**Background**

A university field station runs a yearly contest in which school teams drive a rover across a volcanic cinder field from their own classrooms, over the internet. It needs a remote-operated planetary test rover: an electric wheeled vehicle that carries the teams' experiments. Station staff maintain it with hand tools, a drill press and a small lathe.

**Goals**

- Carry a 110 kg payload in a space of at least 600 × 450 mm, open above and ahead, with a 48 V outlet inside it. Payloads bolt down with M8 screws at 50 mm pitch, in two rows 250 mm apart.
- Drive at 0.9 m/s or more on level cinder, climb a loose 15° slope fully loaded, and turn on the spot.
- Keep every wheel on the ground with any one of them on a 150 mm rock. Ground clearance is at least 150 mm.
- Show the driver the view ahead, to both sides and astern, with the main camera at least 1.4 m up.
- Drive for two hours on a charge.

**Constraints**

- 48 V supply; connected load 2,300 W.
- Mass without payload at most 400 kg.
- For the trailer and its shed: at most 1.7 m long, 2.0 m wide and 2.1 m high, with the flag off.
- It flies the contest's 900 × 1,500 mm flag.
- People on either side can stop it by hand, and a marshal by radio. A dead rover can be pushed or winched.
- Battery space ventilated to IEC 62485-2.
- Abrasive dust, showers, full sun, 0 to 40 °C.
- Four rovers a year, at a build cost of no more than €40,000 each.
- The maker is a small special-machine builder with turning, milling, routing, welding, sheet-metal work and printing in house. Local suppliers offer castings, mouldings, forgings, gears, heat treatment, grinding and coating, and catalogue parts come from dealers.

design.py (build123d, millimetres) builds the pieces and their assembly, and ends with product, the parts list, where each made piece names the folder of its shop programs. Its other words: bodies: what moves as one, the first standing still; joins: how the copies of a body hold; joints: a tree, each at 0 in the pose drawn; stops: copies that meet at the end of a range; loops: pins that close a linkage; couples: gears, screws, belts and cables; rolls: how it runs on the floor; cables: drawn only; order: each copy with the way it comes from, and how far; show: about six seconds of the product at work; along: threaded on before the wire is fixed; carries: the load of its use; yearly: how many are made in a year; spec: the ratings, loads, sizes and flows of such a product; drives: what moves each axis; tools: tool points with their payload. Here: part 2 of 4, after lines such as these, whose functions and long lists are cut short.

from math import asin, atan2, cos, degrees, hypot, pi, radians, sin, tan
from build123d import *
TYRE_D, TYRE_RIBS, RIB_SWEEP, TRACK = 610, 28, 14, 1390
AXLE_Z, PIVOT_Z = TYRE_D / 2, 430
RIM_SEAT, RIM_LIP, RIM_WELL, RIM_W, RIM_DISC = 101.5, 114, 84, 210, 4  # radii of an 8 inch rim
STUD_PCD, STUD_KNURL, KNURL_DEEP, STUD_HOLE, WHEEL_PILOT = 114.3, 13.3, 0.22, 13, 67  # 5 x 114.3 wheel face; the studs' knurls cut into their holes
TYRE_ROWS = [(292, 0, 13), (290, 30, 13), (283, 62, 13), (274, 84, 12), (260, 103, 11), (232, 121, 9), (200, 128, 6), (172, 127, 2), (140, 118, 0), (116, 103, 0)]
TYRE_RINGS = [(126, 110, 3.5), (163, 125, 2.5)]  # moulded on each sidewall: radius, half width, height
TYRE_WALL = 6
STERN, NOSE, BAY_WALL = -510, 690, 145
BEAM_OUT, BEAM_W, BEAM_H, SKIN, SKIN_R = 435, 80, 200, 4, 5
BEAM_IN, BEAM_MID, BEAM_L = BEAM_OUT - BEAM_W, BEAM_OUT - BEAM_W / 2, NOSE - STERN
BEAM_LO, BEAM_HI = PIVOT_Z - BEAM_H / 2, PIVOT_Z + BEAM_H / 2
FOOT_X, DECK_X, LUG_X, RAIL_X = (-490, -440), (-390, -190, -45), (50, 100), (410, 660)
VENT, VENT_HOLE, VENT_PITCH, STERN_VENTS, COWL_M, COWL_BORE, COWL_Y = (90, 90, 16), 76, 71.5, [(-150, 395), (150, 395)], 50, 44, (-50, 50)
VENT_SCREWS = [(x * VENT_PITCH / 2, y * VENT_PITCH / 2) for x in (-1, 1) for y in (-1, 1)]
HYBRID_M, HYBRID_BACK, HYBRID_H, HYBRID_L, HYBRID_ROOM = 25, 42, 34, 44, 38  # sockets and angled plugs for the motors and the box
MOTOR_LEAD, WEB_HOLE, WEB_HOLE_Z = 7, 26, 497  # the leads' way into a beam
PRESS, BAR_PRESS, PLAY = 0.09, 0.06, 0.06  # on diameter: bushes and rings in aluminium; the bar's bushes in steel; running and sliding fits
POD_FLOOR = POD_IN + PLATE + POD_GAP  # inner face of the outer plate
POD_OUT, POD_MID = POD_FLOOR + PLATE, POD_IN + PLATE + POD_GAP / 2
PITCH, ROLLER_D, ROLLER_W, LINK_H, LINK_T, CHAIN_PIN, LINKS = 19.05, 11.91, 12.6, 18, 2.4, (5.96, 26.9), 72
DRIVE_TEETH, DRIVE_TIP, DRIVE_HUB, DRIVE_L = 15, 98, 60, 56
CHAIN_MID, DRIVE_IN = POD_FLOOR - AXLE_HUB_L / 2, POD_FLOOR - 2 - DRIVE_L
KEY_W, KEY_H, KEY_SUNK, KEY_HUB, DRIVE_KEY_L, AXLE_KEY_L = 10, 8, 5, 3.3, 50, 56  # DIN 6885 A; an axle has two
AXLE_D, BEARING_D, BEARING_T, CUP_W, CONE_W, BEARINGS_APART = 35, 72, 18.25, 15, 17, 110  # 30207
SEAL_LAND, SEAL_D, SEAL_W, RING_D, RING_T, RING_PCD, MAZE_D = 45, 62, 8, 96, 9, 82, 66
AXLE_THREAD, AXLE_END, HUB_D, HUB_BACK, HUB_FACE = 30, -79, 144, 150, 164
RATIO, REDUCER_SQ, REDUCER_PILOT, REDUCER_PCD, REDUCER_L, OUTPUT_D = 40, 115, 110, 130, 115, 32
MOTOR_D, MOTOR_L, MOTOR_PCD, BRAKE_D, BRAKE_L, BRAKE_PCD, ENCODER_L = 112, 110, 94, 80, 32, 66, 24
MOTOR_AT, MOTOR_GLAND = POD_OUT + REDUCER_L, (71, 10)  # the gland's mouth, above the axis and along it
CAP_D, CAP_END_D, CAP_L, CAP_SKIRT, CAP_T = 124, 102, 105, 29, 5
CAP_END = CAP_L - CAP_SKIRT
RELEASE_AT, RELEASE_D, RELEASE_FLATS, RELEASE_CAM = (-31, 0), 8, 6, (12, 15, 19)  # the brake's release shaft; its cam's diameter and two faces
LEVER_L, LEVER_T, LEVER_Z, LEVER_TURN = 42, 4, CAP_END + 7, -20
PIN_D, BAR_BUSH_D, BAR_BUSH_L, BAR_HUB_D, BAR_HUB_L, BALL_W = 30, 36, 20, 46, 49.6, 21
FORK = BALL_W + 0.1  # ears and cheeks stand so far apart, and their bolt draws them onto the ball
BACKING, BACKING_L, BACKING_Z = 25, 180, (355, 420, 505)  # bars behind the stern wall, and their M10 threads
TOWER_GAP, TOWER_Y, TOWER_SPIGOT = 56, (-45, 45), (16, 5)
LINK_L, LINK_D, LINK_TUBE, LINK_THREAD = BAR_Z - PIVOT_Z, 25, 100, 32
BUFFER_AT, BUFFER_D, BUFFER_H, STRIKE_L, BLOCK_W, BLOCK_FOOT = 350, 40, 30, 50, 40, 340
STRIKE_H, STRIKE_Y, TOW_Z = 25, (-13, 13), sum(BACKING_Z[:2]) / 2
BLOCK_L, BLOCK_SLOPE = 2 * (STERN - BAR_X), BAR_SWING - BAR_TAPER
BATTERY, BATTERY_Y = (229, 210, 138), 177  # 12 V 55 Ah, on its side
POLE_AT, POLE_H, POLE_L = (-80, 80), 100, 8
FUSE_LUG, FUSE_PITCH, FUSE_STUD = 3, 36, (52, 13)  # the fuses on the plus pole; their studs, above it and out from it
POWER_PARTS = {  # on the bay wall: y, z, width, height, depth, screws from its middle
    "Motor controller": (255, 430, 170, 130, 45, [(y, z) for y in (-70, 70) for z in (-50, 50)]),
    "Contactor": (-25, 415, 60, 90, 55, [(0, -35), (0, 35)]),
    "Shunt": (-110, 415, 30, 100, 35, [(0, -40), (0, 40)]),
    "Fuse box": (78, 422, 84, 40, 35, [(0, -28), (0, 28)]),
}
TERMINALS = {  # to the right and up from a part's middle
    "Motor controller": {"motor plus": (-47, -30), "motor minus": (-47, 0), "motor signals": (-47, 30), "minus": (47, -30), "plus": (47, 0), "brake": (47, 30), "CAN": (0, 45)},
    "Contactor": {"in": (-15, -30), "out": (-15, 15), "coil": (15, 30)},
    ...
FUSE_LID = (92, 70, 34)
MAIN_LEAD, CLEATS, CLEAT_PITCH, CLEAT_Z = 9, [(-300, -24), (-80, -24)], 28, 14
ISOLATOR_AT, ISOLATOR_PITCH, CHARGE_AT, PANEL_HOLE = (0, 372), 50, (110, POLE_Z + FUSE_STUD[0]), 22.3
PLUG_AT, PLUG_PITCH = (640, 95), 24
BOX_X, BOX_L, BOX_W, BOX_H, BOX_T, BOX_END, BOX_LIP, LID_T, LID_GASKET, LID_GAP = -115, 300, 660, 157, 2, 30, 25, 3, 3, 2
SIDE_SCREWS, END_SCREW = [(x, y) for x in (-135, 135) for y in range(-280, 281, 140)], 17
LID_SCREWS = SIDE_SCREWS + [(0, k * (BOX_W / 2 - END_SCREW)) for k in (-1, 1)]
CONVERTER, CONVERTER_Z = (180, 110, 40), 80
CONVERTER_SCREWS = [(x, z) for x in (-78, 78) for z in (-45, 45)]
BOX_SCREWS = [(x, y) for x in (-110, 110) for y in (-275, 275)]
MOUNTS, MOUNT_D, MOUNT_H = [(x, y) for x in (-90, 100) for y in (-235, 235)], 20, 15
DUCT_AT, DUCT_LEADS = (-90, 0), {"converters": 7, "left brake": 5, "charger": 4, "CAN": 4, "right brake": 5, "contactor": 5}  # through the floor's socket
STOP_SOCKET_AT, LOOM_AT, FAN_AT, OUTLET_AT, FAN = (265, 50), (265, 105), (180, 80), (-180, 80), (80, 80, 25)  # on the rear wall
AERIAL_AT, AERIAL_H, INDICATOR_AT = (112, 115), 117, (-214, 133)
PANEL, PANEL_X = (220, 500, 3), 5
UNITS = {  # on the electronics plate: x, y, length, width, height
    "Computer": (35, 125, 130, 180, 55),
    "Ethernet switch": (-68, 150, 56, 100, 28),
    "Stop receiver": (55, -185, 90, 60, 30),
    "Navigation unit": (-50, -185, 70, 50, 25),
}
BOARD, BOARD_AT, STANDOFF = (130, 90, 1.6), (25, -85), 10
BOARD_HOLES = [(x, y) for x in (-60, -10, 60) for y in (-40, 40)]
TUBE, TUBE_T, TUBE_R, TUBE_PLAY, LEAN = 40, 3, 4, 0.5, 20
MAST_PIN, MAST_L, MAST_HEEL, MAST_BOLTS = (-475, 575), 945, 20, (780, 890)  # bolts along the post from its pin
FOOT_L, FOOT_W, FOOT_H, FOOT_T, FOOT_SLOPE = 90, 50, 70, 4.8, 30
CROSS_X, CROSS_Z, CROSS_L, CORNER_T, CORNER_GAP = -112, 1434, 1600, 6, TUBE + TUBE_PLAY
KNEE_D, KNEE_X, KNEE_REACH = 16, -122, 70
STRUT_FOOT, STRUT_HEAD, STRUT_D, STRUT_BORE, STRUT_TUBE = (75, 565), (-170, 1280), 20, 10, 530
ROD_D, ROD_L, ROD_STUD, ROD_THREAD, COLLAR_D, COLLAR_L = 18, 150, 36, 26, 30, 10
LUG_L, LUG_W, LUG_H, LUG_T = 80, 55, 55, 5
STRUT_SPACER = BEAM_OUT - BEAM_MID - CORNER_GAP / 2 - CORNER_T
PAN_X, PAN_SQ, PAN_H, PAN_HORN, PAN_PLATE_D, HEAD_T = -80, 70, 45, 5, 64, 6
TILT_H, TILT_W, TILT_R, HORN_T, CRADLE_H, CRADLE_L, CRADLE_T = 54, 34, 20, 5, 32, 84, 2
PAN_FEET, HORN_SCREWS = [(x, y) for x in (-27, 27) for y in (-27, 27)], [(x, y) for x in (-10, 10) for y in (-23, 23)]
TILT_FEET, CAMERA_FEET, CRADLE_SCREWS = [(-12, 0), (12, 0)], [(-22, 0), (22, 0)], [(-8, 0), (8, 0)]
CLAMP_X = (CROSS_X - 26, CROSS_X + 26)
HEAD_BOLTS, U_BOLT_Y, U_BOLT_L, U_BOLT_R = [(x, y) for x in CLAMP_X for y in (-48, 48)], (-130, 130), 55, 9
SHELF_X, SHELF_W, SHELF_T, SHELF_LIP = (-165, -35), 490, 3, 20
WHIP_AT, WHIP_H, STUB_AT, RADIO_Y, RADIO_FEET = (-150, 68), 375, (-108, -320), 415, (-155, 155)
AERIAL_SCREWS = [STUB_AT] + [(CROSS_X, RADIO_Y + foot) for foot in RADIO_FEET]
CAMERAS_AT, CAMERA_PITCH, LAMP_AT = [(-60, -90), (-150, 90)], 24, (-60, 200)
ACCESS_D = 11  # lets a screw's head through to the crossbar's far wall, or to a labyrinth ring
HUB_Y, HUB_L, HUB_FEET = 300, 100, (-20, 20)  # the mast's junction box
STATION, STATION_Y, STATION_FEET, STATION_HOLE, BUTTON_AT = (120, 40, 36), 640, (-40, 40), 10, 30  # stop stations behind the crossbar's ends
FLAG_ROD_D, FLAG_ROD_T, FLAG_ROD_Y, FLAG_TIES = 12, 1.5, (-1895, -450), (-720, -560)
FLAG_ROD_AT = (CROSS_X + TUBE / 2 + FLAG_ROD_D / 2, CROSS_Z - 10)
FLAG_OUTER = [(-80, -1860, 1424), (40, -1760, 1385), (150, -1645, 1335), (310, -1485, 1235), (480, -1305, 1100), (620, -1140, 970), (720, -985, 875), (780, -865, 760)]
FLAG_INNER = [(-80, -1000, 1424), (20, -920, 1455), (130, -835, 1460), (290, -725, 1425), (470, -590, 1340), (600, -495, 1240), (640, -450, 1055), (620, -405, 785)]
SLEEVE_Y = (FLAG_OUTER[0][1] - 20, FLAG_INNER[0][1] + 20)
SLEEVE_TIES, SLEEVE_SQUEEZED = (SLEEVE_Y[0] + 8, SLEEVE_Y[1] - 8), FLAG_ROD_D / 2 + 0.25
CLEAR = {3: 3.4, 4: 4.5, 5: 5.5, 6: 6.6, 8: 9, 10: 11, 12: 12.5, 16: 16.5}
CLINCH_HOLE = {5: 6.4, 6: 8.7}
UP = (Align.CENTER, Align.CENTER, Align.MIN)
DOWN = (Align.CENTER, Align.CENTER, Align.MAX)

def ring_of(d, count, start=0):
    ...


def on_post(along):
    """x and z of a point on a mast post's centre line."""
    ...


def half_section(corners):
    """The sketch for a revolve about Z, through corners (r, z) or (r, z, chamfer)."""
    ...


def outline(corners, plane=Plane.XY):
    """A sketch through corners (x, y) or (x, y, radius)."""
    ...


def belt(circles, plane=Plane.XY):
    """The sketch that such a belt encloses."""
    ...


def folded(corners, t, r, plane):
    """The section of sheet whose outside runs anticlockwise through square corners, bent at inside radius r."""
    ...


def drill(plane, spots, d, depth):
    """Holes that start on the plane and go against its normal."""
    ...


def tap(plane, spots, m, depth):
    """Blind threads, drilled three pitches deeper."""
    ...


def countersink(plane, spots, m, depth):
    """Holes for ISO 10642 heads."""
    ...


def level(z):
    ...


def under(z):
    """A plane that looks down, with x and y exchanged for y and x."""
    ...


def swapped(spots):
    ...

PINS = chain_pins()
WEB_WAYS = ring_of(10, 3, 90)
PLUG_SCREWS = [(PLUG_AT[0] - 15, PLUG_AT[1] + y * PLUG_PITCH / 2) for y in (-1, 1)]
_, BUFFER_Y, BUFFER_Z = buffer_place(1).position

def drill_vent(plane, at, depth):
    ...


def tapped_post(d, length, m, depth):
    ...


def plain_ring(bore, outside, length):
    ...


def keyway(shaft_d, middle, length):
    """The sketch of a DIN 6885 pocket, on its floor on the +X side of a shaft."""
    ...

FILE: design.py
def make_tower_spacer():
    """Its spigots line up the two plates' seats for the pin"""
    bore, spigot, end = CLEAR[10] / 2, (TOWER_SPIGOT[0] - PLAY / 2) / 2, TOWER_SPIGOT[1]
    with BuildPart() as part:
        revolve(half_section([(bore, -end, 0.3), (spigot, -end, 0.5), (spigot, 0), (12, 0, 0.5), (12, TOWER_GAP, 0.5), (spigot, TOWER_GAP),
                              (spigot, TOWER_GAP + end, 0.5), (bore, TOWER_GAP + end, 0.3)]), Axis.Z)
    return part.part


def make_link():
    return tapped_post(LINK_D, LINK_TUBE, 16, LINK_THREAD)


def angle_section(w, h, t, plane):
    return outline([(0, 0), (w, 0), (w, t), (t, t), (t, h), (0, h)], plane)


def make_strike_pad():
    """Ties the cheeks together where they land on a buffer"""
    with BuildPart() as part:
        Box(FORK, STRIKE_L, STRIKE_H, align=UP)
        drill(Plane.YZ.offset(FORK / 2), [(y, STRIKE_H / 2) for y in STRIKE_Y], 8, FORK)
    return part.part


def make_buffer_block():
    """Stands against the stern wall; the origin is the middle of its sloped top, under the buffer"""
    top = Plane.XY.rotated((-BLOCK_SLOPE, 0, 0))
    with BuildPart() as part:
        with Locations((0, 0, BLOCK_FOOT - BUFFER_Z)):
            Box(BLOCK_L, BLOCK_W, BEAM_H, align=UP)
        split(bisect_by=top, keep=Keep.BOTTOM)
        tap(top, [(0, 0)], 8, 22)
        drill(Plane.YZ.offset(BLOCK_L / 2), [(0, z - BUFFER_Z) for z in BACKING_Z[:2]], CLEAR[10], BLOCK_L)
        for way in (1, -1):  # either face takes the towing eye
            tap(Plane((way * BLOCK_L / 2, 0, TOW_Z - BUFFER_Z), z_dir=(way, 0, 0)), [(0, 0)], 12, 25)
    return part.part


def make_backing_bar():
    """Leads the moment of tower or buffer past the thin stern wall into its lips"""
    with BuildPart() as part:
        Box(BACKING, BACKING, BACKING_L)
        drill(Plane.YZ.offset(BACKING / 2), [(0, z - PIVOT_Z) for z in BACKING_Z], 10, BACKING)
    return part.part


# ================================================================ Equipment box

def make_box_body():
    """Floor, front and rear wall, with lips for the lid."""
    half, lip, floor, rear = BOX_L / 2, BOX_L / 2 - BOX_LIP, level(BOX_T), Plane.YZ.offset(BOX_T - BOX_L / 2)
    with BuildPart() as part:
        extrude(folded([(-lip, BOX_H), (-half, BOX_H), (-half, 0), (half, 0), (half, BOX_H), (lip, BOX_H)], BOX_T, BOX_T, Plane.XZ), BOX_W / 2 - BOX_END, both=True)
        drill(level(BOX_H), SIDE_SCREWS, CLINCH_HOLE[5], BOX_T)
        drill(floor, BOX_SCREWS + MOUNTS, CLEAR[6], BOX_T)
        drill(floor, [DUCT_AT], HYBRID_M + 0.5, BOX_T)
        drill(rear, [STOP_SOCKET_AT, LOOM_AT], PANEL_HOLE, BOX_T)
        drill(rear, [AERIAL_AT], CLEAR[12], BOX_T)
        drill(Plane.YZ.offset(half), [INDICATOR_AT], CLEAR[12], BOX_T)
        for vent in (FAN_AT, OUTLET_AT):
            drill_vent(rear, vent, BOX_T)
    return part.part


def make_box_end():
    """A shallow pan, butt welded to the body. Its corners are filled with weld, which isn't drawn"""
    with BuildPart() as part:
        for across, along, plane in ((BOX_L, BOX_H, Plane.XZ), (BOX_H, BOX_L, Plane.YZ)):
            pan = folded([(-across / 2, BOX_END), (-across / 2, 0), (across / 2, 0), (across / 2, BOX_END)], BOX_T, BOX_T, plane)
            extrude(pan, along / 2 - 2 * BOX_T, both=True)
        drill(level(BOX_T), [(x, CONVERTER_Z - BOX_H / 2 + z) for x, z in CONVERTER_SCREWS], CLEAR[4], BOX_T)
        drill(Plane.XZ.offset(BOX_T - BOX_H / 2), [(0, END_SCREW)], CLINCH_HOLE[5], BOX_T)
    return part.part


def make_box_lid():
    with BuildPart() as part:
        with BuildSketch():
            RectangleRounded(BOX_L + 4, BOX_W + 4, 4)
        extrude(amount=LID_T)
        drill(level(LID_T), LID_SCREWS, CLEAR[5], LID_T)
    return part.part


def make_lid_gasket():
    with BuildPart() as part:
        with BuildSketch():
            RectangleRounded(BOX_L - 8, BOX_W - 8, 3)
            RectangleRounded(BOX_L - 2 * BOX_LIP, BOX_W - 2 * BOX_END, 3, mode=Mode.SUBTRACT)
        extrude(amount=LID_GASKET)
        drill(level(LID_GASKET), LID_SCREWS, CLEAR[5], LID_GASKET)
    return part.part


def unit_screws(name):
    """Two threads in the underside of a unit, corner to corner."""
    _, _, length, width, _ = UNITS[name]
    return [(k * (length / 2 - 12), k * (width / 2 - 12)) for k in (-1, 1)]


def make_electronics_plate():
    """Stands on four rubber mounts, notched round the floor's socket"""
    top = level(PANEL[2])
    with BuildPart() as part:
        with BuildSketch():
            with Locations((PANEL_X, 0)):
                RectangleRounded(*PANEL[:2], 6)
            with Locations((DUCT_AT[0] - 30, DUCT_AT[1])):
                SlotCenterToCenter(60, 2 * HYBRID_M, mode=Mode.SUBTRACT)
        extrude(amount=PANEL[2])
        drill(top, MOUNTS, CLEAR[6], PANEL[2])
        drill(top, [(x + dx, y + dy) for name, (x, y, *_) in UNITS.items() for dx, dy in unit_screws(name)], CLEAR[4], PANEL[2])
        drill(top, [(BOARD_AT[0] + x, BOARD_AT[1] + y) for x, y in BOARD_HOLES], 4.2, PANEL[2])
    return part.part


def make_safety_board():
    """Watchdog and stop relay"""
    with BuildPart() as part:
        with BuildSketch():
            Rectangle(*BOARD[:2])
        extrude(amount=BOARD[2])
        drill(level(BOARD[2]), BOARD_HOLES, 3.2, BOARD[2])
    return part.part


# ================================================================ Mast

def make_mast_foot():
    """A length of channel, sawn to a slope in front; the origin is at the beam's rear end."""
    half, reach = FOOT_W / 2, FOOT_L - FOOT_H * tan(radians(FOOT_SLOPE))
    with BuildPart() as part:
        extrude(outline([(0, 0), (FOOT_L, 0), (reach, FOOT_H), (0, FOOT_H)], Plane.XZ), half, both=True)
        with Locations((FOOT_L / 2, 0, FOOT_T)):
            Box(FOOT_L, FOOT_W - 2 * FOOT_T, FOOT_H, align=UP, mode=Mode.SUBTRACT)
        drill(level(FOOT_T), [(x - STERN, 0) for x in FOOT_X], CLEAR[8], FOOT_T)
        drill(Plane.XZ.offset(half), [(MAST_PIN[0] - STERN, MAST_PIN[1] - BEAM_HI)], 10.2, FOOT_W)
    return part.part


def square_tube(plane):
    with BuildSketch(plane) as section:
        RectangleRounded(TUBE, TUBE, TUBE_R)
        RectangleRounded(TUBE - 2 * TUBE_T, TUBE - 2 * TUBE_T, TUBE_R - TUBE_T, mode=Mode.SUBTRACT)
    return section.sketch


def make_mast_post():
    """Along Z, with the origin on its foot's pin."""
    side = Plane.XZ.offset(TUBE / 2)
    with BuildPart() as part:
        extrude(square_tube(level(-MAST_HEEL)), MAST_L)
        drill(side, [(0, 0)], 10.2, TUBE)
        drill(side, [(0, along) for along in MAST_BOLTS], CLEAR[8], TUBE)
    return part.part


def make_crossbar():
    feet = [(HUB_Y + foot, 0) for foot in HUB_FEET] + [(side * STATION_Y + foot, 0) for side in (-1, 1) for foot in STATION_FEET]
    with BuildPart() as part:
        extrude(square_tube(Plane.XZ), CROSS_L / 2, both=True)
        for face, spots in ((under(-TUBE / 2), [(y, x - CROSS_X) for x, y in AERIAL_SCREWS]), (Plane.YZ.offset(TUBE / 2), feet)):
            drill(face, spots, CLEAR[6], TUBE)
            drill(face, spots, ACCESS_D, TUBE_T)
        drill(Plane.YZ.offset(TUBE_T - TUBE / 2), [(-STATION_Y, 0), (STATION_Y, 0)], STATION_HOLE, TUBE_T)
    return part.part


def make_corner_plate():
    """Ties the crossbar, which passes through it at the origin, to post and strut."""
    low, high, eye = [(x - CROSS_X, z - CROSS_Z) for x, z in (*map(on_post, MAST_BOLTS), STRUT_HEAD)]
    half = TUBE / 2
    with BuildPart() as part:
        extrude(belt([(*low, half), (*eye, 18), (half, -half, 10), (half, half, 10), (-half - 30, half, 10), (*high, half)]), CORNER_T / 2, both=True)
        with BuildSketch(), Locations((TUBE_PLAY / 2, -TUBE_PLAY / 2)):  # the tube lies in the upper rear corner; the weld fills the rest
            RectangleRounded(TUBE + TUBE_PLAY, TUBE + TUBE_PLAY, TUBE_R)
        extrude(amount=CORNER_T, both=True, mode=Mode.SUBTRACT)
        drill(level(CORNER_T / 2), [low, high], CLEAR[8], CORNER_T)
        drill(level(CORNER_T / 2), [eye], CLEAR[12], CORNER_T)
    return part.part


def make_knee_brace():
    """A rod along X, mitred at 45 degrees at both ends."""
    half = KNEE_REACH / 2 ** 0.5
    with BuildPart() as part:
        Cylinder(KNEE_D / 2, 2 * half + 2 * KNEE_D, rotation=(0, 90, 0))
        for end in (-1, 1):
            split(bisect_by=Plane((end * half, 0, 0), z_dir=(-end, -1, 0)))
    return part.part


def make_strut_lug():
    """A length of angle along X; its upright leg is flush with the beam's outside."""
    with BuildPart() as part:
        extrude(angle_section(LUG_W, LUG_H, LUG_T, Plane.YZ), LUG_L / 2, both=True)
        drill(level(LUG_T), [(x - STRUT_FOOT[0], BEAM_W / 2) for x in LUG_X], CLEAR[8], LUG_T)
        drill(Plane.XZ, [(0, STRUT_FOOT[1] - BEAM_HI)], CLEAR[12], LUG_T)
    return part.part


def make_strut_tube():
    with BuildPart() as part:
        Cylinder(STRUT_D / 2, STRUT_TUBE, align=UP)
        Hole(STRUT_BORE / 2)
        for end in (level(STRUT_TUBE), under(0)):
            tap(end, [(0, 0)], 12, 36)
    return part.part


def make_strut_rod():
    """The bright lower part of a strut. Its shoulder is screwed tight against collar and tube, so that the stud takes no bending."""
    r, top = ROD_D / 2, ROD_L + ROD_STUD
    with BuildPart() as part:
        revolve(half_section([(0, 0), (r, 0, 0.5), (r, ROD_L, 0.5), (4.7, ROD_L), (4.7, ROD_L + 4), (6, ROD_L + 4), (6, top, 1.2), (0, top)]), Axis.Z)
        tap(under(0), [(0, 0)], 12, ROD_THREAD)
    return part.part


def make_strut_collar():
    return plain_ring(CLEAR[12], COLLAR_D, COLLAR_L)


def make_strut_spacer():
    return plain_ring(CLEAR[12], 20, STRUT_SPACER)


def make_sensor_shelf():
    """Hangs under the crossbar, with a lip in front; z = 0 is its top."""
    rear, front = SHELF_X
    with BuildPart() as part:
        extrude(folded([(front, -SHELF_LIP), (front, 0), (rear, 0)], SHELF_T, SHELF_T + 1, Plane.XZ), SHELF_W / 2, both=True)
        drill(Plane.XY, HEAD_BOLTS + [(x, y) for x in CLAMP_X for y in U_BOLT_Y], CLEAR[6], SHELF_T)
        drill(Plane.XY, [(x, y + k * CAMERA_PITCH / 2) for x, y in CAMERAS_AT for k in (-1, 1)], CLEAR[4], SHELF_T)
        drill(Plane.XY, [LAMP_AT], CLEAR[8], SHELF_T)
    return part.part


def make_u_bolt():
    """Square U-bolt of 6 mm rod; the origin lies under its bow."""
    half = (CLAMP_X[1] - CLAMP_X[0]) / 2
    with BuildPart() as part:
        with BuildLine(Plane.XZ):
            FilletPolyline((-half, -U_BOLT_L), (-half, 3), (half, 3), (half, -U_BOLT_L), radius=U_BOLT_R)
        with BuildSketch(Plane((-half, 0, -U_BOLT_L))):
            Circle(3)
        sweep()
    return part.part


def make_head_plate():
    """Lies on the crossbar and carries the pan actuator and the whip."""
    front, rear, top = PAN_X + PAN_SQ / 2 + 3, SHELF_X[0], level(HEAD_T)
    with BuildPart() as part:
        extrude(outline([(front, -60, 6), (front, 60, 6), (CROSS_X - 10, WHIP_AT[1] + 18, 6), (rear, WHIP_AT[1] + 18, 6), (rear, -60, 6)]), HEAD_T, dir=(0, 0, 1))
        drill(top, HEAD_BOLTS, CLEAR[6], HEAD_T)
        drill(top, [WHIP_AT], CLEAR[12], HEAD_T)
        countersink(under(0), swapped([(PAN_X + x, y) for x, y in PAN_FEET]), 4, HEAD_T)
    return part.part


def make_pan_plate():
    with BuildPart() as part:
        Cylinder(PAN_PLATE_D / 2, HEAD_T, align=UP)
        drill(level(HEAD_T), HORN_SCREWS, CLEAR[4], HEAD_T)
        countersink(under(0), swapped(TILT_FEET), 4, HEAD_T)
    return part.part


def make_camera_cradle():
    """Straddles the tilt actuator; the origin is on the tilt axis."""
    half, leg = TILT_W / 2 + HORN_T + CRADLE_T, CRADLE_H - 2 * CRADLE_T - 3
    with BuildPart() as part:
        extrude(folded([(half, -15), (half, CRADLE_H), (-half, CRADLE_H), (-half, -15)], CRADLE_T, CRADLE_T, Plane.YZ), CRADLE_L / 2, both=True)
        side = [(-CRADLE_L / 2, CRADLE_H + 1), (-CRADLE_L / 2, leg - 8, 3), (-16, -15, 5), (16, -15, 5), (CRADLE_L / 2, leg - 8, 3), (CRADLE_L / 2, CRADLE_H + 1)]
        extrude(outline(side, Plane.XZ), half + 1, both=True, mode=Mode.INTERSECT)
        drill(Plane.XZ.offset(half), CRADLE_SCREWS, CLEAR[3], 2 * half)
        drill(level(CRADLE_H), CAMERA_FEET, CLEAR[4], CRADLE_T)
    return part.part


def make_flag_rod():
    with BuildPart() as part:
        Cylinder(FLAG_ROD_D / 2, FLAG_ROD_Y[1] - FLAG_ROD_Y[0], align=UP)
        Hole(FLAG_ROD_D / 2 - FLAG_ROD_T)
    return part.part


# ================================================================ Bought parts

def turned(corners):
    with BuildPart() as part:
        revolve(half_section(corners), Axis.Z)
    return part.part


def hexagon(across_flats, z, height):
    with BuildSketch(level(z)) as plan:
        RegularPolygon(across_flats / 2, 6, major_radius=False)
    extrude(plan.sketch, height)


def casing(size, radius, z=0):
    """A box with rounded upright edges, standing on that level."""
    with BuildPart() as part:
        with BuildSketch(level(z)):
            RectangleRounded(size[0], size[1], radius)
        extrude(amount=size[2])
    return part.part


def make_tyre():
    """A balloon tyre about Z, with chevron ribs that wrap its shoulders."""
    rows = [(r, -z, h) for r, z, h in TYRE_ROWS[:0:-1]] + TYRE_ROWS
    normals = [Vector(b[1] - a[1], a[0] - b[0]).normalized() for a, b in zip(rows[:1] + rows, rows[1:] + rows[-1:])]
    outside = [Vector(r, z) for r, z, _ in rows]
    inside = [p - n * TYRE_WALL for p, n in zip(outside, normals)][1:-1]
    bead = RIM_W / 2 - 3
    sections = []
    for (r, z, high), n in zip(rows, normals):
        if high:
            turn = RIB_SWEEP * min(hypot(z, 12) - 12, 112) / 112
            corners = [(r + n.X * rise, across, z + n.Y * rise) for rise, across in ((-2, -9), (high, -3.5), (high, 3.5), (-2, 9))]
            sections.append(Wire.make_polygon(corners).rotate(Axis.Z, turn))
    rib = Solid.make_loft(sections)
    with BuildPart() as part:
        with BuildSketch(Plane.XZ):
            with BuildLine():
                Spline(outside)
                Polyline(outside[-1], (RIM_LIP + 1, bead), (RIM_SEAT, bead), (RIM_SEAT, bead - 16), inside[-1])
                Spline(inside[::-1])
                Polyline(inside[0], (RIM_SEAT, 16 - bead), (RIM_SEAT, -bead), (RIM_LIP + 1, -bead), outside[0])
            make_face()
            for r, z, high in TYRE_RINGS:
                with Locations((r, -z), (r, z)):
                    Circle(high)
        revolve(axis=Axis.Z)
        with PolarLocations(0, TYRE_RIBS):
            add(rib)
    return part.part


def make_rim():
    """A deep-dished steel rim; z = 0 is the middle of the tyre."""
    half, disc = RIM_W / 2, POD_FLOOR + HUB_FACE - TRACK / 2
    outside = [(RIM_WELL, 40), (RIM_SEAT - 8, 52), (RIM_SEAT - 8, 68), (RIM_SEAT, 78), (RIM_SEAT, half - 3), (RIM_LIP, half - 3), (RIM_LIP, half)]
    inside = [(RIM_SEAT - 3, half, 4), (RIM_SEAT - 3, 79), (RIM_SEAT - 11, 69), (RIM_SEAT - 11, 53), (RIM_WELL - 3, 41)]
    far = lambda corners: [(r, -z, *more) for r, z, *more in corners[::-1]]
    web = [(RIM_WELL - 3, disc + RIM_DISC, 3), (WHEEL_PILOT / 2, disc + RIM_DISC), (WHEEL_PILOT / 2, disc), (RIM_WELL - 3, disc)]
    with BuildPart() as part:
        revolve(half_section(far(outside) + outside + inside + web + far(inside)), Axis.Z)
        with Locations([(x, y, disc + RIM_DISC) for x, y in ring_of(STUD_PCD, 5)]):
            CounterSinkHole(7, 9, RIM_DISC, 60)
        drill(Plane((RIM_SEAT - 7, 0, 60.5), z_dir=(1, 0, 0)), [(0, 0)], 8, 6)
    return part.part


def make_tyre_valve():
    return turned([(0, -4), (5.5, -4), (5.5, -0.2), (4, -0.2), (4, 3.3), (5.5, 3.3), (3.5, 14), (3.5, 24), (0, 24)])


def make_wheel_stud():
    """The knurl is drawn smooth, at the mean of its crests and roots"""
    knurl = (STUD_KNURL - KNURL_DEEP) / 2
    return turned([(0, -4), (9, -4), (9, 0), (knurl, 0), (knurl, 12, 0.3), (6, 12), (6, 38, 1), (0, 38)])


def make_wheel_nut():
    """Its 60 degree cone meets the rim's face at z = 0."""
    with BuildPart() as part:
        hexagon(19, 1, 14)
        revolve(half_section([(0, -3), (9 - 3 * tan(radians(30)), -3), (9 + tan(radians(30)), 1), (0, 1)]), Axis.Z)
        Hole(6)
    return part.part


def make_bearing_cone():
    """Inner ring with its rollers; the back face is z = 0."""
    return turned([(AXLE_D / 2, 0, 1), (26, 0), (26, 1.5), (33.1, 1.5), (32.75, BEARING_T - CUP_W), (29.45, CONE_W), (AXLE_D / 2, CONE_W, 1)])


def make_bearing_cup():
    return turned([(32.8, BEARING_T - CUP_W), (BEARING_D / 2, BEARING_T - CUP_W, 0.5), (BEARING_D / 2, BEARING_T, 1), (29.2, BEARING_T)])


def make_lip_seal():
    """As sold: its rim is larger than its seat, and its lips are smaller than the land."""
    land, outside = SEAL_LAND / 2 - 0.5, SEAL_D / 2 + 0.15
    return turned([(outside - 2, 0), (outside, 0), (outside, SEAL_W, 0.6), (land, SEAL_W), (land + 1.2, 5.5), (land, 2), (land + 1.5, 0.5), (land + 3, 2), (land + 3, 6), (outside - 2, 6)])


def v_ring(seat, width):
    """Stretched over a seat of that diameter; its lip presses on z = 0."""
    r, k = 0.975 * seat / 2, width / 7
    return turned([(r + k * out, z) for out, z in ((0, 3.5), (2.5, 3.5), (6.5, -1.5), (8.5, -1.5), (5, 4.5), (7, 4.5), (7, 11), (0, 11))])


def grease_nipple(length):
    """DIN 71412 A; z = 0 is the mouth of its hole."""
    with BuildPart() as part:
        revolve(half_section([(0, -6), (4, -6, 0.5), (4, 1), (2.5, 1), (2.5, length - 5), (3.25, length - 3.5), (2.2, length), (0, length)]), Axis.Z)
        hexagon(10, 1, length - 9)
        Hole(1)
    return part.part


def slotted_nut(thread, outside, height):
    with BuildPart() as part:
        revolve(half_section([(thread / 2, 0), (outside / 2, 0), (outside / 2, height, 2), (thread / 2, height)]), Axis.Z)
        with PolarLocations(outside / 2, 4):
            Box(5, 6, height, align=UP, mode=Mode.SUBTRACT)
    return part.part


def parallel_key(length):
    with BuildPart() as part:
        extrude(keyway(2 * KEY_SUNK, 0, length), KEY_H, dir=(1, 0, 0))
    return part.part


def make_chain():
    """Inner and outer links on their rollers, in the arm's frame."""
    with BuildPart() as part:
        for first, inner in ((0, ROLLER_W / 2), (1, ROLLER_W / 2 + LINK_T)):
            for z in (inner, -inner - LINK_T):
                links = [belt([(p.X, p.Y, LINK_H / 2 - first * 1.2) for p in (PINS[k], PINS[(k + 1) % LINKS])], level(z)) for k in range(first, LINKS, 2)]
                extrude(links, LINK_T, dir=(0, 0, 1))
        with Locations(PINS):
            Cylinder(ROLLER_D / 2, ROLLER_W)
            Cylinder(CHAIN_PIN[0] / 2, CHAIN_PIN[1])
    return part.part


def make_reducer_case():
    """z = 0 is the face that bears on the pod."""
    with BuildPart() as part:
        add(casing((REDUCER_SQ, REDUCER_SQ, 12), 10))
        revolve(half_section([(0, -10), (REDUCER_PILOT / 2 - 0.02, -10, 1), (REDUCER_PILOT / 2 - 0.02, 0), (MOTOR_D / 2, 0), (MOTOR_D / 2, 60), (MOTOR_D / 2 - 1, 61),
                              (MOTOR_D / 2, 62), (MOTOR_D / 2, REDUCER_L, 1), (0, REDUCER_L)]), Axis.Z)
        revolve(half_section([(0, -10), (22.55, -10), (22.55, 11.9), (41, 11.9), (41, 88), (15.05, 88), (15.05, 94.98), (24.05, 94.98), (24.05, 105.02),
                              (15.05, 105.02), (15.05, REDUCER_L - 4), (35, REDUCER_L - 4), (35, REDUCER_L), (0, REDUCER_L)]), Axis.Z, mode=Mode.SUBTRACT)
        drill(level(12), ring_of(REDUCER_PCD, 4, 45), CLEAR[8], 12)
        drill(level(REDUCER_L), ring_of(MOTOR_PCD, 4, 45), 6, 16)
    return part.part


def make_reducer_output():
    """The planet carrier with its keyed shaft."""
    end, shoulder, shaft = DRIVE_IN + 1 - POD_OUT, DRIVE_IN + DRIVE_L - POD_OUT, (OUTPUT_D - PLAY) / 2
    with BuildPart() as part:
        revolve(half_section([(0, end), (shaft, end, 1), (shaft, shoulder), (22.5, shoulder), (22.5, 12), (40, 12), (40, 70), (7.1, 70), (7.1, 50), (0, 50)]), Axis.Z)
        extrude(keyway(OUTPUT_D, (end + shoulder) / 2, DRIVE_KEY_L), KEY_H, dir=(1, 0, 0), mode=Mode.SUBTRACT)
        drill(under(end), [(0, 0)], 8, 20)
    return part.part


def make_reducer_input():
    """The sun shaft with its keyed hub and its bearing."""
    with BuildPart() as part:
        revolve(half_section([(0, 51), (7, 51), (7, 84), (15, 84), (15, 95), (24, 95), (24, 105), (15, 105), (15, REDUCER_L - 3.7), (7, REDUCER_L - 3.7), (7, 89.8), (0, 89.8)]), Axis.Z)
        with Locations((4.65, 0, 89.8)):
            Box(9.3, 5, 25, align=UP, mode=Mode.SUBTRACT)
    return part.part


def make_motor_stator():
    """With its terminal box and gland on top; z = 0 is the face on the reducer."""
    r = MOTOR_D / 2
    with BuildPart() as part:
        revolve(half_section([(7.05, -3.5), (34.98, -3.5, 0.5), (34.98, 0), (r, 0, 1), (r, 92), (r - 1.8, 92), (r - 1.8, 95.4), (r, 95.4), (r, MOTOR_L, 1), (7.05, MOTOR_L),
                              (7.05, 95.1), (32.5, 95.1), (32.5, 14.9), (7.05, 14.9)]), Axis.Z)
        with Locations((0, 67, 30)):
            add(casing((48, 36, 44), 4))
        with Locations((0, *MOTOR_GLAND)):
            Cylinder(11, 20, align=UP)
        drill(level(MOTOR_L), ring_of(MOTOR_PCD, 4, 45), CLEAR[6], MOTOR_L)
        drill(level(MOTOR_L), ring_of(BRAKE_PCD, 3, 30), 4, 12)
    return part.part


def make_motor_rotor():
    """With its key at the drive end, and a flat on the tail for brake and encoder."""
    tail = MOTOR_L + BRAKE_L + ENCODER_L - 4
    with BuildPart() as part:
        revolve(half_section([(0, -25), (7, -25, 0.5), (7, 15), (32, 15), (32, 95), (7, 95), (7, MOTOR_L), (6, MOTOR_L), (6, tail, 0.5), (0, tail)]), Axis.Z)
        with Locations((4.5, 0, -23)):
            Box(9, 5, 17, align=UP)
        with Locations((7, 0, MOTOR_L + 0.5)):
            Box(4, 12, tail, align=UP, mode=Mode.SUBTRACT)
    return part.part


def on_tail(corners):
    """A hub with a flat in its bore."""
    with BuildPart() as part:
        revolve(half_section(corners), Axis.Z)
        with Locations((6, 0, corners[0][1])):
            Box(2, 8, corners[-1][1] - corners[0][1], align=UP)
    return part.part

def make_brake_body():
    """Magnet, springs and armature round the disc, with room for the release cam."""
    cam, low, high = RELEASE_CAM
    with BuildPart() as part:
        revolve(half_section([(12, 0), (BRAKE_D / 2, 0), (BRAKE_D / 2, BRAKE_L, 1), (7, BRAKE_L), (7, 14), (12, 14), (12, 9.2), (28.5, 9.2), (28.5, 2.8), (12, 2.8)]), Axis.Z)
        drill(level(BRAKE_L), ring_of(BRAKE_PCD, 3, 30), CLEAR[4], BRAKE_L)
        drill(level(BRAKE_L), ring_of(BRAKE_PCD, 3, 90), 4, 12)
        drill(level(BRAKE_L), ring_of(36, 2), 3, 9)
        drill(level(BRAKE_L), [RELEASE_AT], RELEASE_D, BRAKE_L - high)
        drill(level(high + PLAY), [RELEASE_AT], cam + 2 * PLAY, high - low + 2 * PLAY)
    return part.part


def make_brake_disc():
    return on_tail([(6, 1), (11, 1), (11, 3), (28, 3), (28, 9), (11, 9), (11, 13), (6, 13)])


def make_brake_release():
    """The brake's cam shaft: each quarter turn lifts the armature or lets it fall. The cam is drawn round"""
    (cam, low, high), r, seal, top = RELEASE_CAM, (RELEASE_D - PLAY) / 2, CAP_END - CAP_T / 2, LEVER_Z + LEVER_T - 0.2
    with BuildPart() as part:
        revolve(half_section([(0, low), (cam / 2, low), (cam / 2, high), (r, high), (r, seal - 1.1), (2.8, seal - 1.1), (2.8, seal + 1.1), (r, seal + 1.1), (r, top, 0.4), (0, top)]), Axis.Z)
        with Locations((0, 0, LEVER_Z)), GridLocations(0, RELEASE_FLATS + 4, 1, 2):
            Box(RELEASE_D, 4, LEVER_T, align=UP, mode=Mode.SUBTRACT)
        drill(level(top), [(0, 0)], 4, 9)
    return part.part


def make_encoder_body():
    with BuildPart() as part:
        revolve(half_section([(9.1, 0), (23, 0), (23, ENCODER_L, 1), (0, ENCODER_L), (0, 21), (9.1, 21), (9.1, 12.2), (14, 12.2), (14, 9.8), (9.1, 9.8)]), Axis.Z)
        drill(level(ENCODER_L), ring_of(36, 2), CLEAR[3], ENCODER_L)
    return part.part


def make_encoder_disc():
    return on_tail([(6, 1), (9, 1), (9, 10), (13.5, 10), (13.5, 12), (9, 12), (9, 18), (6, 18)])


def o_ring(bore, cord):
    with BuildPart() as part:
        Torus((bore + cord) / 2, cord / 2)
    return part.part


def make_gland():
    with BuildPart() as part:
        revolve(half_section([(0, -8), (8, -8), (8, 0), (7.6, 0), (7.6, 5.5), (10.6, 5.5), (10.6, 19), (7.6, 25), (0, 25)]), Axis.Z)
        hexagon(19, 0, 3.5)
        Hole(4)
    return part.part


def make_breather():
    with BuildPart() as part:
        revolve(half_section([(0, -9), (5, -9), (5, 4), (7, 4), (7, 10, 2), (0, 10)]), Axis.Z)
        hexagon(15, 0, 4)
        drill(under(-9), [(0, 0)], 4, 16)
    return part.part


def make_rod_end_body():
    """M16; the shank points to -z, and the eye's axis is Y."""
    with BuildPart() as part:
        Cylinder(21, 15, rotation=(90, 0, 0))
        with Locations((0, 0, -66)):
            Cylinder(8, 43, align=UP)
        with Locations((0, 0, -24)):
            Cylinder(7.4, 8, align=UP)
        Sphere(14.3, rotation=(90, 0, 0), mode=Mode.SUBTRACT)
    return part.part


def make_rod_end_ball():
    with BuildPart() as part:
        Sphere(14.25, rotation=(90, 0, 0))
        Box(30, BALL_W, 30, mode=Mode.INTERSECT)
        drill(Plane.XZ.offset(FORK), [(0, 0)], 16, 2 * FORK)
    return part.part


def make_strut_eye():
    """An M12 rod end, laid out like the M16."""
    with BuildPart() as part:
        Cylinder(16, 12, rotation=(90, 0, 0))
        Cylinder(9, 16, rotation=(90, 0, 0))
        with Locations((0, 0, -54)):
            Cylinder(6, 36, align=UP)
        with Locations((0, 0, -19)):
            Cylinder(5.8, 6, align=UP)
        drill(Plane.XZ.offset(8), [(0, 0)], 12, 16)
    return part.part


def make_buffer():
    return turned([(0, -20), (4, -20), (4, 0), (BUFFER_D / 2, 0), (BUFFER_D / 2, BUFFER_H, 2), (0, BUFFER_H)])


def make_eye_bolt():
    with BuildPart() as part:
        revolve(half_section([(0, -20.5), (6, -20.5, 1), (6, 0), (15, 0), (15, 4), (9, 10), (0, 10)]), Axis.Z)
        with Locations((0, 0, 28)):
            Torus(21, 6, rotation=(90, 0, 0))
    return part.part


def make_battery():
    """Lying on its side, with the terminals toward +y."""
    with BuildPart() as part:
        Box(*BATTERY, align=UP)
        fillet(part.edges().filter_by(Axis.Y), 5)
        with Locations([(x, BATTERY[1] / 2, POLE_H) for x in POLE_AT]):
            Cylinder(8, POLE_L, rotation=(-90, 0, 0), align=UP)
            Cylinder(3, 2 * POLE_L, rotation=(-90, 0, 0), mode=Mode.SUBTRACT)
    return part.part


def make_terminal_fuse():
    """Its lug lies on the battery's plus pole at z = 0; two cube fuses stand on top, under their studs"""
    up, out = FUSE_STUD
    with BuildPart() as part:
        extrude(belt([(0, 0, 10), (0, 20, 10)]), FUSE_LUG, dir=(0, 0, 1))
        with Locations((FUSE_PITCH / 2, 24)):
            add(casing((FUSE_PITCH + 30, 20, 2 * out), 3))
        with Locations((0, 34, out), (FUSE_PITCH, 34, out)):
            Box(22, 22, 12, rotation=(-90, 0, 0), align=UP)
            Cylinder(4, up - 28, rotation=(-90, 0, 0), align=UP)
        drill(level(FUSE_LUG), [(0, 0)], CLEAR[6], FUSE_LUG)
    return part.part


def make_cable_cleat():
    """Holds the two main leads apart and off the belly plate"""
    with BuildPart() as part:
        add(casing((20, CLEAT_PITCH + 22, CLEAT_Z + 10), 3))
        drill(Plane.YZ.offset(10), [(k * CLEAT_PITCH / 2, CLEAT_Z) for k in (-1, 1)], MAIN_LEAD, 20)
        drill(under(0), [(0, 0)], 6, 15)
    return part.part


def power_part(name):
    """A unit on the bay wall, its foot on z = 0, with its terminal studs."""
    _, _, width, height, depth, screws = POWER_PARTS[name]
    with BuildPart() as part:
        add(casing((width, height, depth - 8), 4))
        with Locations([(x, y, depth - 8) for x, y in TERMINALS[name].values()]):
            Cylinder(4, 8, align=UP)
        drill(under(0), swapped(screws), 5, 12)
    return part.part


def make_fuse_box():
    """Reaches through the bay wall: its studs stand in the hull like the other power parts', and its lid opens toward the bay."""
    _, _, width, height, depth, screws = POWER_PARTS["Fuse box"]
    with BuildPart() as part:
        add(casing((FUSE_LID[0] - 6, FUSE_LID[1] - 6, FUSE_LID[2]), 6, -SKIN - FUSE_LID[2]))
        fillet(part.edges().group_by(Axis.Z)[0], 3)
        add(casing((*FUSE_LID[:2], 14), 6, -SKIN - 14))
        add(casing((width, height, SKIN + depth - 8), 4, -SKIN))
        with Locations([(x, y, depth - 8) for x, y in TERMINALS["Fuse box"].values()]):
            Cylinder(4, 8, align=UP)
        drill(level(-SKIN), screws, 5, 11)
    return part.part


def make_filter_vent():
    """Louvres over a filter mat, which isn't drawn; y is up"""
    with BuildPart() as part:
        add(casing(VENT, 6))
        chamfer(part.edges().group_by(Axis.Z)[-1], 2)
        add(casing((64, 64, VENT[2] - 4), 8), mode=Mode.SUBTRACT)
        with Locations((0, 0, VENT[2] - 2)), GridLocations(0, 11, 1, 5):
            Box(60, 6, 12, rotation=(35, 0, 0), mode=Mode.SUBTRACT)
        drill(under(0), VENT_SCREWS, 4, 11)
    return part.part


def make_vent_cowl():
    """A mushroom vent: four windows in its neck, under a skirt that keeps the rain out"""
    r, bore = COWL_M / 2, COWL_BORE / 2
    with BuildPart() as part:
        revolve(half_section([(bore, -12), (r, -12, 0.5), (r, 0), (r + 6, 0), (r + 6, 3), (r + 1, 3), (r + 1, 22), (40, 22), (40, 9), (42, 9), (42, 26, 3), (0, 26), (0, 22), (bore, 22)]), Axis.Z)
        with Locations((0, 0, 13)), PolarLocations(bore, 4):
            Box(14, 26, 16, mode=Mode.SUBTRACT)
    return part.part


def make_fan():
    """Frame, hub and blades are drawn as one"""
    with BuildPart() as part:
        add(casing(FAN, 4))
        Hole(VENT_HOLE / 2)
        Cylinder(16, FAN[2] - 2, align=UP)
        with PolarLocations(0, 2, angular_range=180):
            Box(FAN[0], 3, 3, align=UP)
        with Locations((0, 0, 14)), PolarLocations(25, 7):
            Box(22, 14, 1.5, rotation=(40, 0, 0))
        drill(level(FAN[2]), VENT_SCREWS, CLEAR[4], FAN[2])
    return part.part


def make_isolator():
    """Its flange lies on z = 0, with the key above and the studs below."""
    with BuildPart() as part:
        add(casing((66, 60, 14), 8))
        Cylinder(18, 30, align=UP)
        Cylinder(18, 14, align=DOWN)
        with Locations((0, 0, 30)):
            Box(44, 10, 16, align=UP)
        with Locations((-10, 0, -14), (10, 0, -14)):
            Cylinder(4, 12, align=DOWN)
        drill(under(0), [(0, -ISOLATOR_PITCH / 2), (0, ISOLATOR_PITCH / 2)], 5, 12)
    return part.part


def make_stop_station():
    """A gland on its back leads a cable into the crossbar"""
    with BuildPart() as part:
        add(casing(STATION, 6))
        Cylinder(STATION_HOLE / 2 - 0.3, TUBE_T, align=DOWN)
        drill(under(0), [(0, x) for x in STATION_FEET], 6, 14)
    return part.part


def make_stop_button():
    return turned([(0, 0), (15, 0), (15, 10), (9, 10), (9, 18), (20, 18), (20, 28, 4), (0, 31)])


def make_reset_button():
    return turned([(0, 0), (14, 0), (14, 8, 1), (11, 8), (11, 6), (0, 6)])


def make_indicator():
    return turned([(0, -14), (6, -14), (6, 0), (8, 0), (8, 2, 0.8), (5, 2), (3.5, 4.5), (0, 5.5)])


def make_stop_aerial():
    """An angled rod on a bulkhead stud; y is up."""
    with BuildPart() as part:
        revolve(half_section([(0, -14), (6, -14), (6, 0), (10, 0), (10, 4), (8, 4), (8, 34, 2), (0, 34)]), Axis.Z)
        with Locations((0, 0, 25)):
            Cone(6.5, 5, AERIAL_H, rotation=(-90, 0, 0), align=UP)
    return part.part


def make_hybrid_socket():
    """Its flange lies on z = 0, and the leads leave its potted back"""
    r = HYBRID_M / 2
    with BuildPart() as part:
        revolve(half_section([(0, -HYBRID_BACK), (11, -HYBRID_BACK, 0.5), (11, -16), (r, -16, 0.5), (r, 15, 0.5), (0, 15)]), Axis.Z)
        hexagon(30, 0, 4)
    return part.part


def make_hybrid_plug():
    """Angled, with its gland toward +x; the origin is its socket's."""
    r, top = HYBRID_M / 2, HYBRID_H + 15
    with BuildPart() as part:
        revolve(half_section([(r, 4), (16, 4, 1), (16, 20, 1), (14, 20), (14, top, 2), (0, top), (0, 16), (r, 16)]), Axis.Z)
        with Locations((0, 0, HYBRID_H)):
            Cylinder(12, HYBRID_L, rotation=(0, 90, 0), align=UP)
    return part.part


def make_panel_socket():
    """A sealed round socket, with its cap or plug on."""
    return turned([(0, -20), (9, -20), (9, -14), (11, -14), (11, 0), (15, 0), (15, 4), (12, 4), (12, 8), (14, 8), (14, 24, 2), (8, 24), (7, 34), (0, 34)])


def make_payload_plug():
    """A two-pole housing with a bow handle, its mouth toward +x."""
    with BuildPart() as part:
        add(casing((80, 55, 24), 4))
        with BuildSketch(Plane.YZ.offset(16)), Locations((0, 46)):
            RectangleRounded(52, 52, 10)
            RectangleRounded(36, 36, 4, mode=Mode.SUBTRACT)
        extrude(amount=14)
        with Locations((40, -13, 12), (40, 13, 12)):
            Box(40, 18, 14, mode=Mode.SUBTRACT)
        drill(under(0), swapped([(x - PLUG_AT[0], y - PLUG_AT[1]) for x, y in PLUG_SCREWS]), 4, 12)
    return part.part


def make_converter():
    with BuildPart() as part:
        add(casing(CONVERTER, 3))
        with Locations((0, 0, CONVERTER[2])), GridLocations(12, 0, 11, 1):
            Box(6, CONVERTER[1], 10, mode=Mode.SUBTRACT)
        drill(under(0), swapped(CONVERTER_SCREWS), 4, 10)
    return part.part


def box_unit(name, fins=0):
    size = UNITS[name][2:]
    with BuildPart() as part:
        add(casing(size, 4))
        if fins:
            with Locations((0, 0, size[2])), GridLocations(0, 12, 1, fins):
                Box(size[0], 7, 20, mode=Mode.SUBTRACT)
        drill(under(0), swapped(unit_screws(name)), 4, 10)
    return part.part


def make_rubber_mount():
    r = MOUNT_D / 2
    return turned([(0, -12), (3, -12), (3, 0), (r, 0), (r, 2), (r - 1, MOUNT_H / 2), (r, MOUNT_H - 2), (r, MOUNT_H), (3, MOUNT_H), (3, MOUNT_H - 9), (0, MOUNT_H - 9)])


def make_grommet():
    """Its membrane is pierced for each of a motor's leads"""
    r = WEB_HOLE / 2
    with BuildPart() as part:
        revolve(half_section([(0, 0), (r - 3, 0), (r - 3, -2), (r + 3, -2), (r + 3, 0), (r, 0), (r, SKIN), (r + 1.2, SKIN), (r - 1, SKIN + 3), (r - 3, SKIN + 3), (r - 3, 2), (0, 2)]), Axis.Z)
        drill(level(2), WEB_WAYS, MOTOR_LEAD, 2)
    return part.part


def make_tube_plug():
    with BuildPart() as part:
        add(casing((TUBE, TUBE, 3), TUBE_R))
        add(casing((TUBE - 2 * TUBE_T, TUBE - 2 * TUBE_T, 12), 2, -12))
        add(casing((TUBE - 10, TUBE - 10, 12), 1, -12), mode=Mode.SUBTRACT)
    return part.part


def make_pan_case():
    with BuildPart() as part:
        add(casing((PAN_SQ, PAN_SQ, PAN_H - 0.5), 8))
        chamfer(part.edges().group_by(Axis.Z)[-1], 3)
        drill(level(PAN_H), [(0, 0)], 30.1, 20.1)
        drill(under(0), swapped(PAN_FEET), 4, 10)
    return part.part


def make_pan_output():
    with BuildPart() as part:
        revolve(half_section([(0, PAN_H - 20), (15, PAN_H - 20), (15, PAN_H), (30, PAN_H), (30, PAN_H + PAN_HORN), (0, PAN_H + PAN_HORN)]), Axis.Z)
        drill(level(PAN_H + PAN_HORN), HORN_SCREWS, 4, PAN_HORN)
    return part.part


def make_tilt_case():
    """The origin is on the tilt axis."""
    with BuildPart() as part:
        Cylinder(TILT_R, TILT_W, rotation=(90, 0, 0))
        Box(2 * TILT_R, TILT_W, TILT_H, align=DOWN)
        drill(Plane.XZ.offset(TILT_W / 2), [(0, 0)], 12.1, TILT_W)
        drill(under(-TILT_H), swapped(TILT_FEET), 4, 10)
    return part.part


def make_tilt_output():
    half = TILT_W / 2 + HORN_T
    with BuildPart() as part:
        Cylinder(6, 2 * half, rotation=(90, 0, 0))
        with Locations([(0, k * (half - HORN_T / 2 + 0.1), 0) for k in (-1, 1)]):
            Cylinder(14, HORN_T - 0.2, rotation=(90, 0, 0))
        drill(Plane.XZ.offset(half), CRADLE_SCREWS, 3, 2 * half)
    return part.part


def make_head_camera():
    with BuildPart() as part:
        add(casing((64, 52, 36), 6))
        fillet(part.edges().group_by(Axis.Z)[-1], 5)
        with Locations((32, 0, 18)):
            Cylinder(14, 14, rotation=(0, 90, 0), align=UP)
        drill(Plane.YZ.offset(46), [(0, 18)], 22, 3)
        drill(under(0), swapped(CAMERA_FEET), 4, 8)
    return part.part


def make_stereo_camera():
    """Hangs by its foot from z = 0, and looks along +x."""
    with BuildPart() as part:
        with BuildSketch(Plane.YZ):
            with Locations((0, -58)):
                RectangleRounded(130, 44, 12)
        extrude(amount=20, both=True)
        add(casing((20, 40, 38), 3, -38))
        drill(Plane.YZ.offset(20), [(-42, -58), (42, -58)], 24, 3)
        drill(Plane.XY, [(0, -CAMERA_PITCH / 2), (0, CAMERA_PITCH / 2)], 4, 10)
    return part.part


def make_lamp_housing():
    """A square flood lamp in its stirrup, hanging from z = 0."""
    with BuildPart() as part:
        with BuildSketch(Plane.YZ):
            with Locations((0, -105)):
                RectangleRounded(124, 124, 12)
        extrude(amount=24, both=True)
        with Locations((-24, 0, -105)), GridLocations(0, 12, 1, 8):
            Box(20, 6, 124, mode=Mode.SUBTRACT)
        with BuildSketch(Plane.YZ.offset(24)):
            with Locations((0, -105)):
                RectangleRounded(92, 92, 6)
        extrude(amount=-4, mode=Mode.SUBTRACT)
        extrude(folded([(65, -115), (65, -30), (-65, -30), (-65, -115)], 3.5, 3, Plane.YZ), 13, both=True)
        Cylinder(12, 31, align=DOWN)
        drill(Plane.XY, [(0, 0)], 8, 18)
    return part.part


def make_lamp_lens():
    with BuildPart() as part:
        with BuildSketch(Plane.YZ.offset(20)):
            with Locations((0, -105)):
                RectangleRounded(92, 92, 6)
        extrude(amount=3)
        drill(Plane.YZ.offset(23), [(y, z - 105) for y in (-29, 0, 29) for z in (-29, 0, 29)], 24, 1.5)
    return part.part


def make_whip():
    """An omni antenna on a knuckle base with an M12 stud."""
    with BuildPart() as part:
        revolve(half_section([(0, -14), (6, -14), (6, 0), (12, 0), (12, 34, 2), (0, 34)]), Axis.Z)
        with Locations((0, 0, 28)):
            Cylinder(10.5, WHIP_H - 26, align=UP)
        fillet(part.edges().sort_by(Axis.Z)[-1], 3)
    return part.part


def make_stub_antenna():
    with BuildPart() as part:
        revolve(half_section([(0, 0), (24, 0), (24, 10, 4), (13, 12), (13, 60), (15, 64), (15, 100, 3), (0, 100)]), Axis.Z)
        drill(under(0), [(0, 0)], 6, 14)
    return part.part


def make_radio():
    """A flat outdoor radio on two feet, along Y."""
    with BuildPart() as part:
        add(casing((84, 380, 38), 20, 14))
        fillet(part.edges().group_by(Axis.Z)[-1], 14)
        add(casing((86, 382, 1.5), 21, 27) - casing((81, 377, 1.5), 18.5, 27), mode=Mode.SUBTRACT)  # the seam between base and cover
        with Locations([(0, y) for y in RADIO_FEET]):
            Box(36, 30, 14, align=UP)
        drill(under(0), [(y, 0) for y in RADIO_FEET], 6, 14)
    return part.part


def make_junction_box():
    with BuildPart() as part:
        add(casing((HUB_L, 44, 34), 4))
        drill(under(0), [(0, x) for x in HUB_FEET], 6, 14)
    return part.part


def cable_tie(corners):
    """A strap round the circles, in the XZ plane."""
    with BuildPart() as part:
        extrude(belt([(x, y, r + 1.2) for x, y, r in corners], Plane.XZ) - belt(corners, Plane.XZ), 3.5, both=True)
    return part.part


def tube_corners():
    return [(x * (TUBE / 2 - TUBE_R), y * (TUBE / 2 - TUBE_R), TUBE_R) for x, y in ((1, 1), (-1, 1), (-1, -1), (1, -1))]


def make_rod_tie():
    return cable_tie(tube_corners() + [(FLAG_ROD_AT[0] - CROSS_X, FLAG_ROD_AT[1] - CROSS_Z, FLAG_ROD_D / 2)])


def make_loom_tie():
    corners = tube_corners()
    return cable_tie(corners[:2] + [(-TUBE / 2 - 7, 0, 7)] + corners[2:])


def make_sleeve_tie():
    """Squeezes the end of the flag's sleeve onto the rod."""
    return turned([(SLEEVE_SQUEEZED, -3.5), (SLEEVE_SQUEEZED + 1.2, -3.5), (SLEEVE_SQUEEZED + 1.2, 3.5), (SLEEVE_SQUEEZED, 3.5)])


def make_flag():
    """The origin is the product's."""
    grid = []
    for k, (outer, inner) in enumerate(zip(FLAG_OUTER, FLAG_INNER)):
        belly = min(k, 3) * 14
        grid.append([Vector(outer) + (Vector(inner) - Vector(outer)) * (j / 6) + Vector(0.6, 0, 0.8) * (belly * sin(pi * j / 6) * (1 + 0.6 * sin(2.2 * j + k))) for j in range(7)])
    (start, end), bore, loose = SLEEVE_Y, FLAG_ROD_D / 2, FLAG_ROD_D / 2 + 1.5
    sleeve = turned([(bore, start), (SLEEVE_SQUEEZED, start), (SLEEVE_SQUEEZED, start + 13), (loose, start + 17), (loose, end - 17), (SLEEVE_SQUEEZED, end - 13), (SLEEVE_SQUEEZED, end), (bore, end)])
    with BuildPart() as part:
        thicken(Face.make_surface_from_array_of_points(grid), 0.8)
        with Locations(Plane((FLAG_ROD_AT[0], 0, FLAG_ROD_AT[1]), z_dir=(0, 1, 0))):
            add(sleeve)
            Cylinder(bore, -2 * start, mode=Mode.SUBTRACT)
    return part.part


# ---- Standard fasteners; a screw's origin is under its head, or on top of it if sunk, and its shank points to -z.
# Screws in tapped metal go in with thread locker, which also seals those that pass a pod's plate

HEAD = {3: 5.5, 4: 7, 5: 8.5, 6: 10, 8: 13, 10: 16, 12: 18, 16: 24}
BUTTON = {3: 5.7, 4: 7.6, 5: 9.5, 6: 10.5, 8: 14, 10: 17.5}
SOCKET = {3: 2.5, 4: 3, 5: 4, 6: 5, 8: 6, 10: 8, 12: 10}
SMALL_SOCKET = {3: 2, 4: 2.5, 5: 3, 6: 4, 8: 5, 10: 6}
NUT_H = {6: 5.2, 8: 6.8, 10: 8.4, 12: 10.8, 16: 14.8}


def screw(m, length, head, top, socket):
    with BuildPart() as part:
        revolve(half_section([(0, -length), (m / 2, -length, min(0.12 * m, 0.6)), *head, (0, top)]), Axis.Z)
        with BuildSketch(level(top)):
            RegularPolygon(socket / 2, 6, major_radius=False)
        extrude(amount=-0.65 * socket, mode=Mode.SUBTRACT)
    return part.part


def cap_screw(m, length):
    return screw(m, length, [(m / 2, 0), (HEAD[m] / 2, 0), (HEAD[m] / 2, m, m / 10)], m, SOCKET[m])


def button_screw(m, length):
    r, h = BUTTON[m] / 2, 0.55 * m
    return screw(m, length, [(m / 2, 0), (r, 0), (r, 0.15 * h), (0.88 * r, 0.45 * h), (0.68 * r, 0.76 * h), (0.42 * r, h)], h, SMALL_SOCKET[m])


def sunk_screw(m, length):
    return screw(m, length, [(m / 2, -0.62 * m), (1.12 * m, 0)], 0, SMALL_SOCKET[m])


def hex_bolt(m, length):
    with BuildPart() as part:
        hexagon(HEAD[m], 0, 0.625 * m)
        Cylinder(m / 2, length, align=DOWN)
    return part.part


def lock_nut(m):
    with BuildPart() as part:
        hexagon(HEAD[m], 0, NUT_H[m])
        Cylinder(0.44 * HEAD[m], NUT_H[m] + 0.3 * m, align=UP)
        Hole(m / 2)
    return part.part


def thin_nut(m, across_flats, height):
    with BuildPart() as part:
        hexagon(across_flats, 0, height)
        Hole(m / 2)
    return part.part


def washer(bore, outside, thickness):
    return turned([(bore / 2, 0), (outside / 2, 0), (outside / 2, thickness), (bore / 2, thickness)])


def clinch_nut(m, d, height):
    shank = CLINCH_HOLE[m] / 2
    return turned([(m / 2, -0.9), (shank, -0.9), (shank, 0), (d / 2, 0), (d / 2, height), (m / 2, height)])


# ================================================================ Where each copy lies, and the order in which it goes in

places, bodies, joins, order = {}, {"chassis": []}, [], []
FLIP = Rot(0, 180, 0)
SIDES = {-1: "right", 1: "left"}
X, Y, Z = Vector(1, 0, 0), Vector(0, 1, 0), Vector(0, 0, 1)


def facing(point, z_dir, x_dir=None):
    return Plane(point, x_dir=x_dir, z_dir=z_dir).location


def outward(place):
    return Plane(place).z_dir


def put(piece, body, *spots):
    """Places copies of a piece on a body, and gives their names."""
    first = len(places.setdefault(piece, []))
    places[piece] += spots
    names = [f"{piece}-{first + k + 1}" for k in range(len(spots))]
    bodies.setdefault(body, []).extend(names)
    return names


def step(steps, names, way, travel):
    steps.append({"put": names, "from": tuple(way), "travel": travel} if steps else {"put": names})


def fit(steps, piece, body, spots, travel, way=None):
    """One step: like copies go in together, down their own z unless a way is given."""
    spots = spots if isinstance(spots, list) else [spots]
    names = put(piece, body, *spots)
    step(steps, names, outward(spots[0]) if way is None else way, travel)
    return names if len(names) > 1 else names[0]


def fasten(steps, piece, body, face, spots, travel=None):
    """Screws or nuts at those spots of a face."""
    length = int(piece.rpartition("x")[2]) if "x" in piece.rpartition(" M")[2] else 20
    return fit(steps, piece, body, [face * Pos(*spot) for spot in spots], travel or length + 4)


def thread_in(steps, piece, body, spots, *path):
    """One step whose way in has corners; the path runs from the copies' place outward."""
    names = put(piece, body, *spots)
    steps.append({"put": names, "path": [tuple(move) for move in path]})
    return names


def mount(steps, name, group, way, travel):
    """A group that was built aside goes in."""
    steps.append({"group": name, "steps": group})
    steps.append({"put": ["@" + name], "from": tuple(way), "travel": travel})


def join(kind, one, *others):
    joins.extend([one, other, kind] for other in others)


def pod_frame(side):
    return facing((0, 0, PIVOT_Z), (0, side, 0), (-side, 0, 0))


def bay_wall_place(y, z):
    """On the back of the bay wall, looking astern."""
    return facing((BAY_WALL - SKIN, y, z), -X, -Y)


def motor_socket(side):
    """On top of the beam, over the pivot, with x outboard."""
    return facing((0, side * BEAM_MID, BEAM_HI), Z, Y * side)
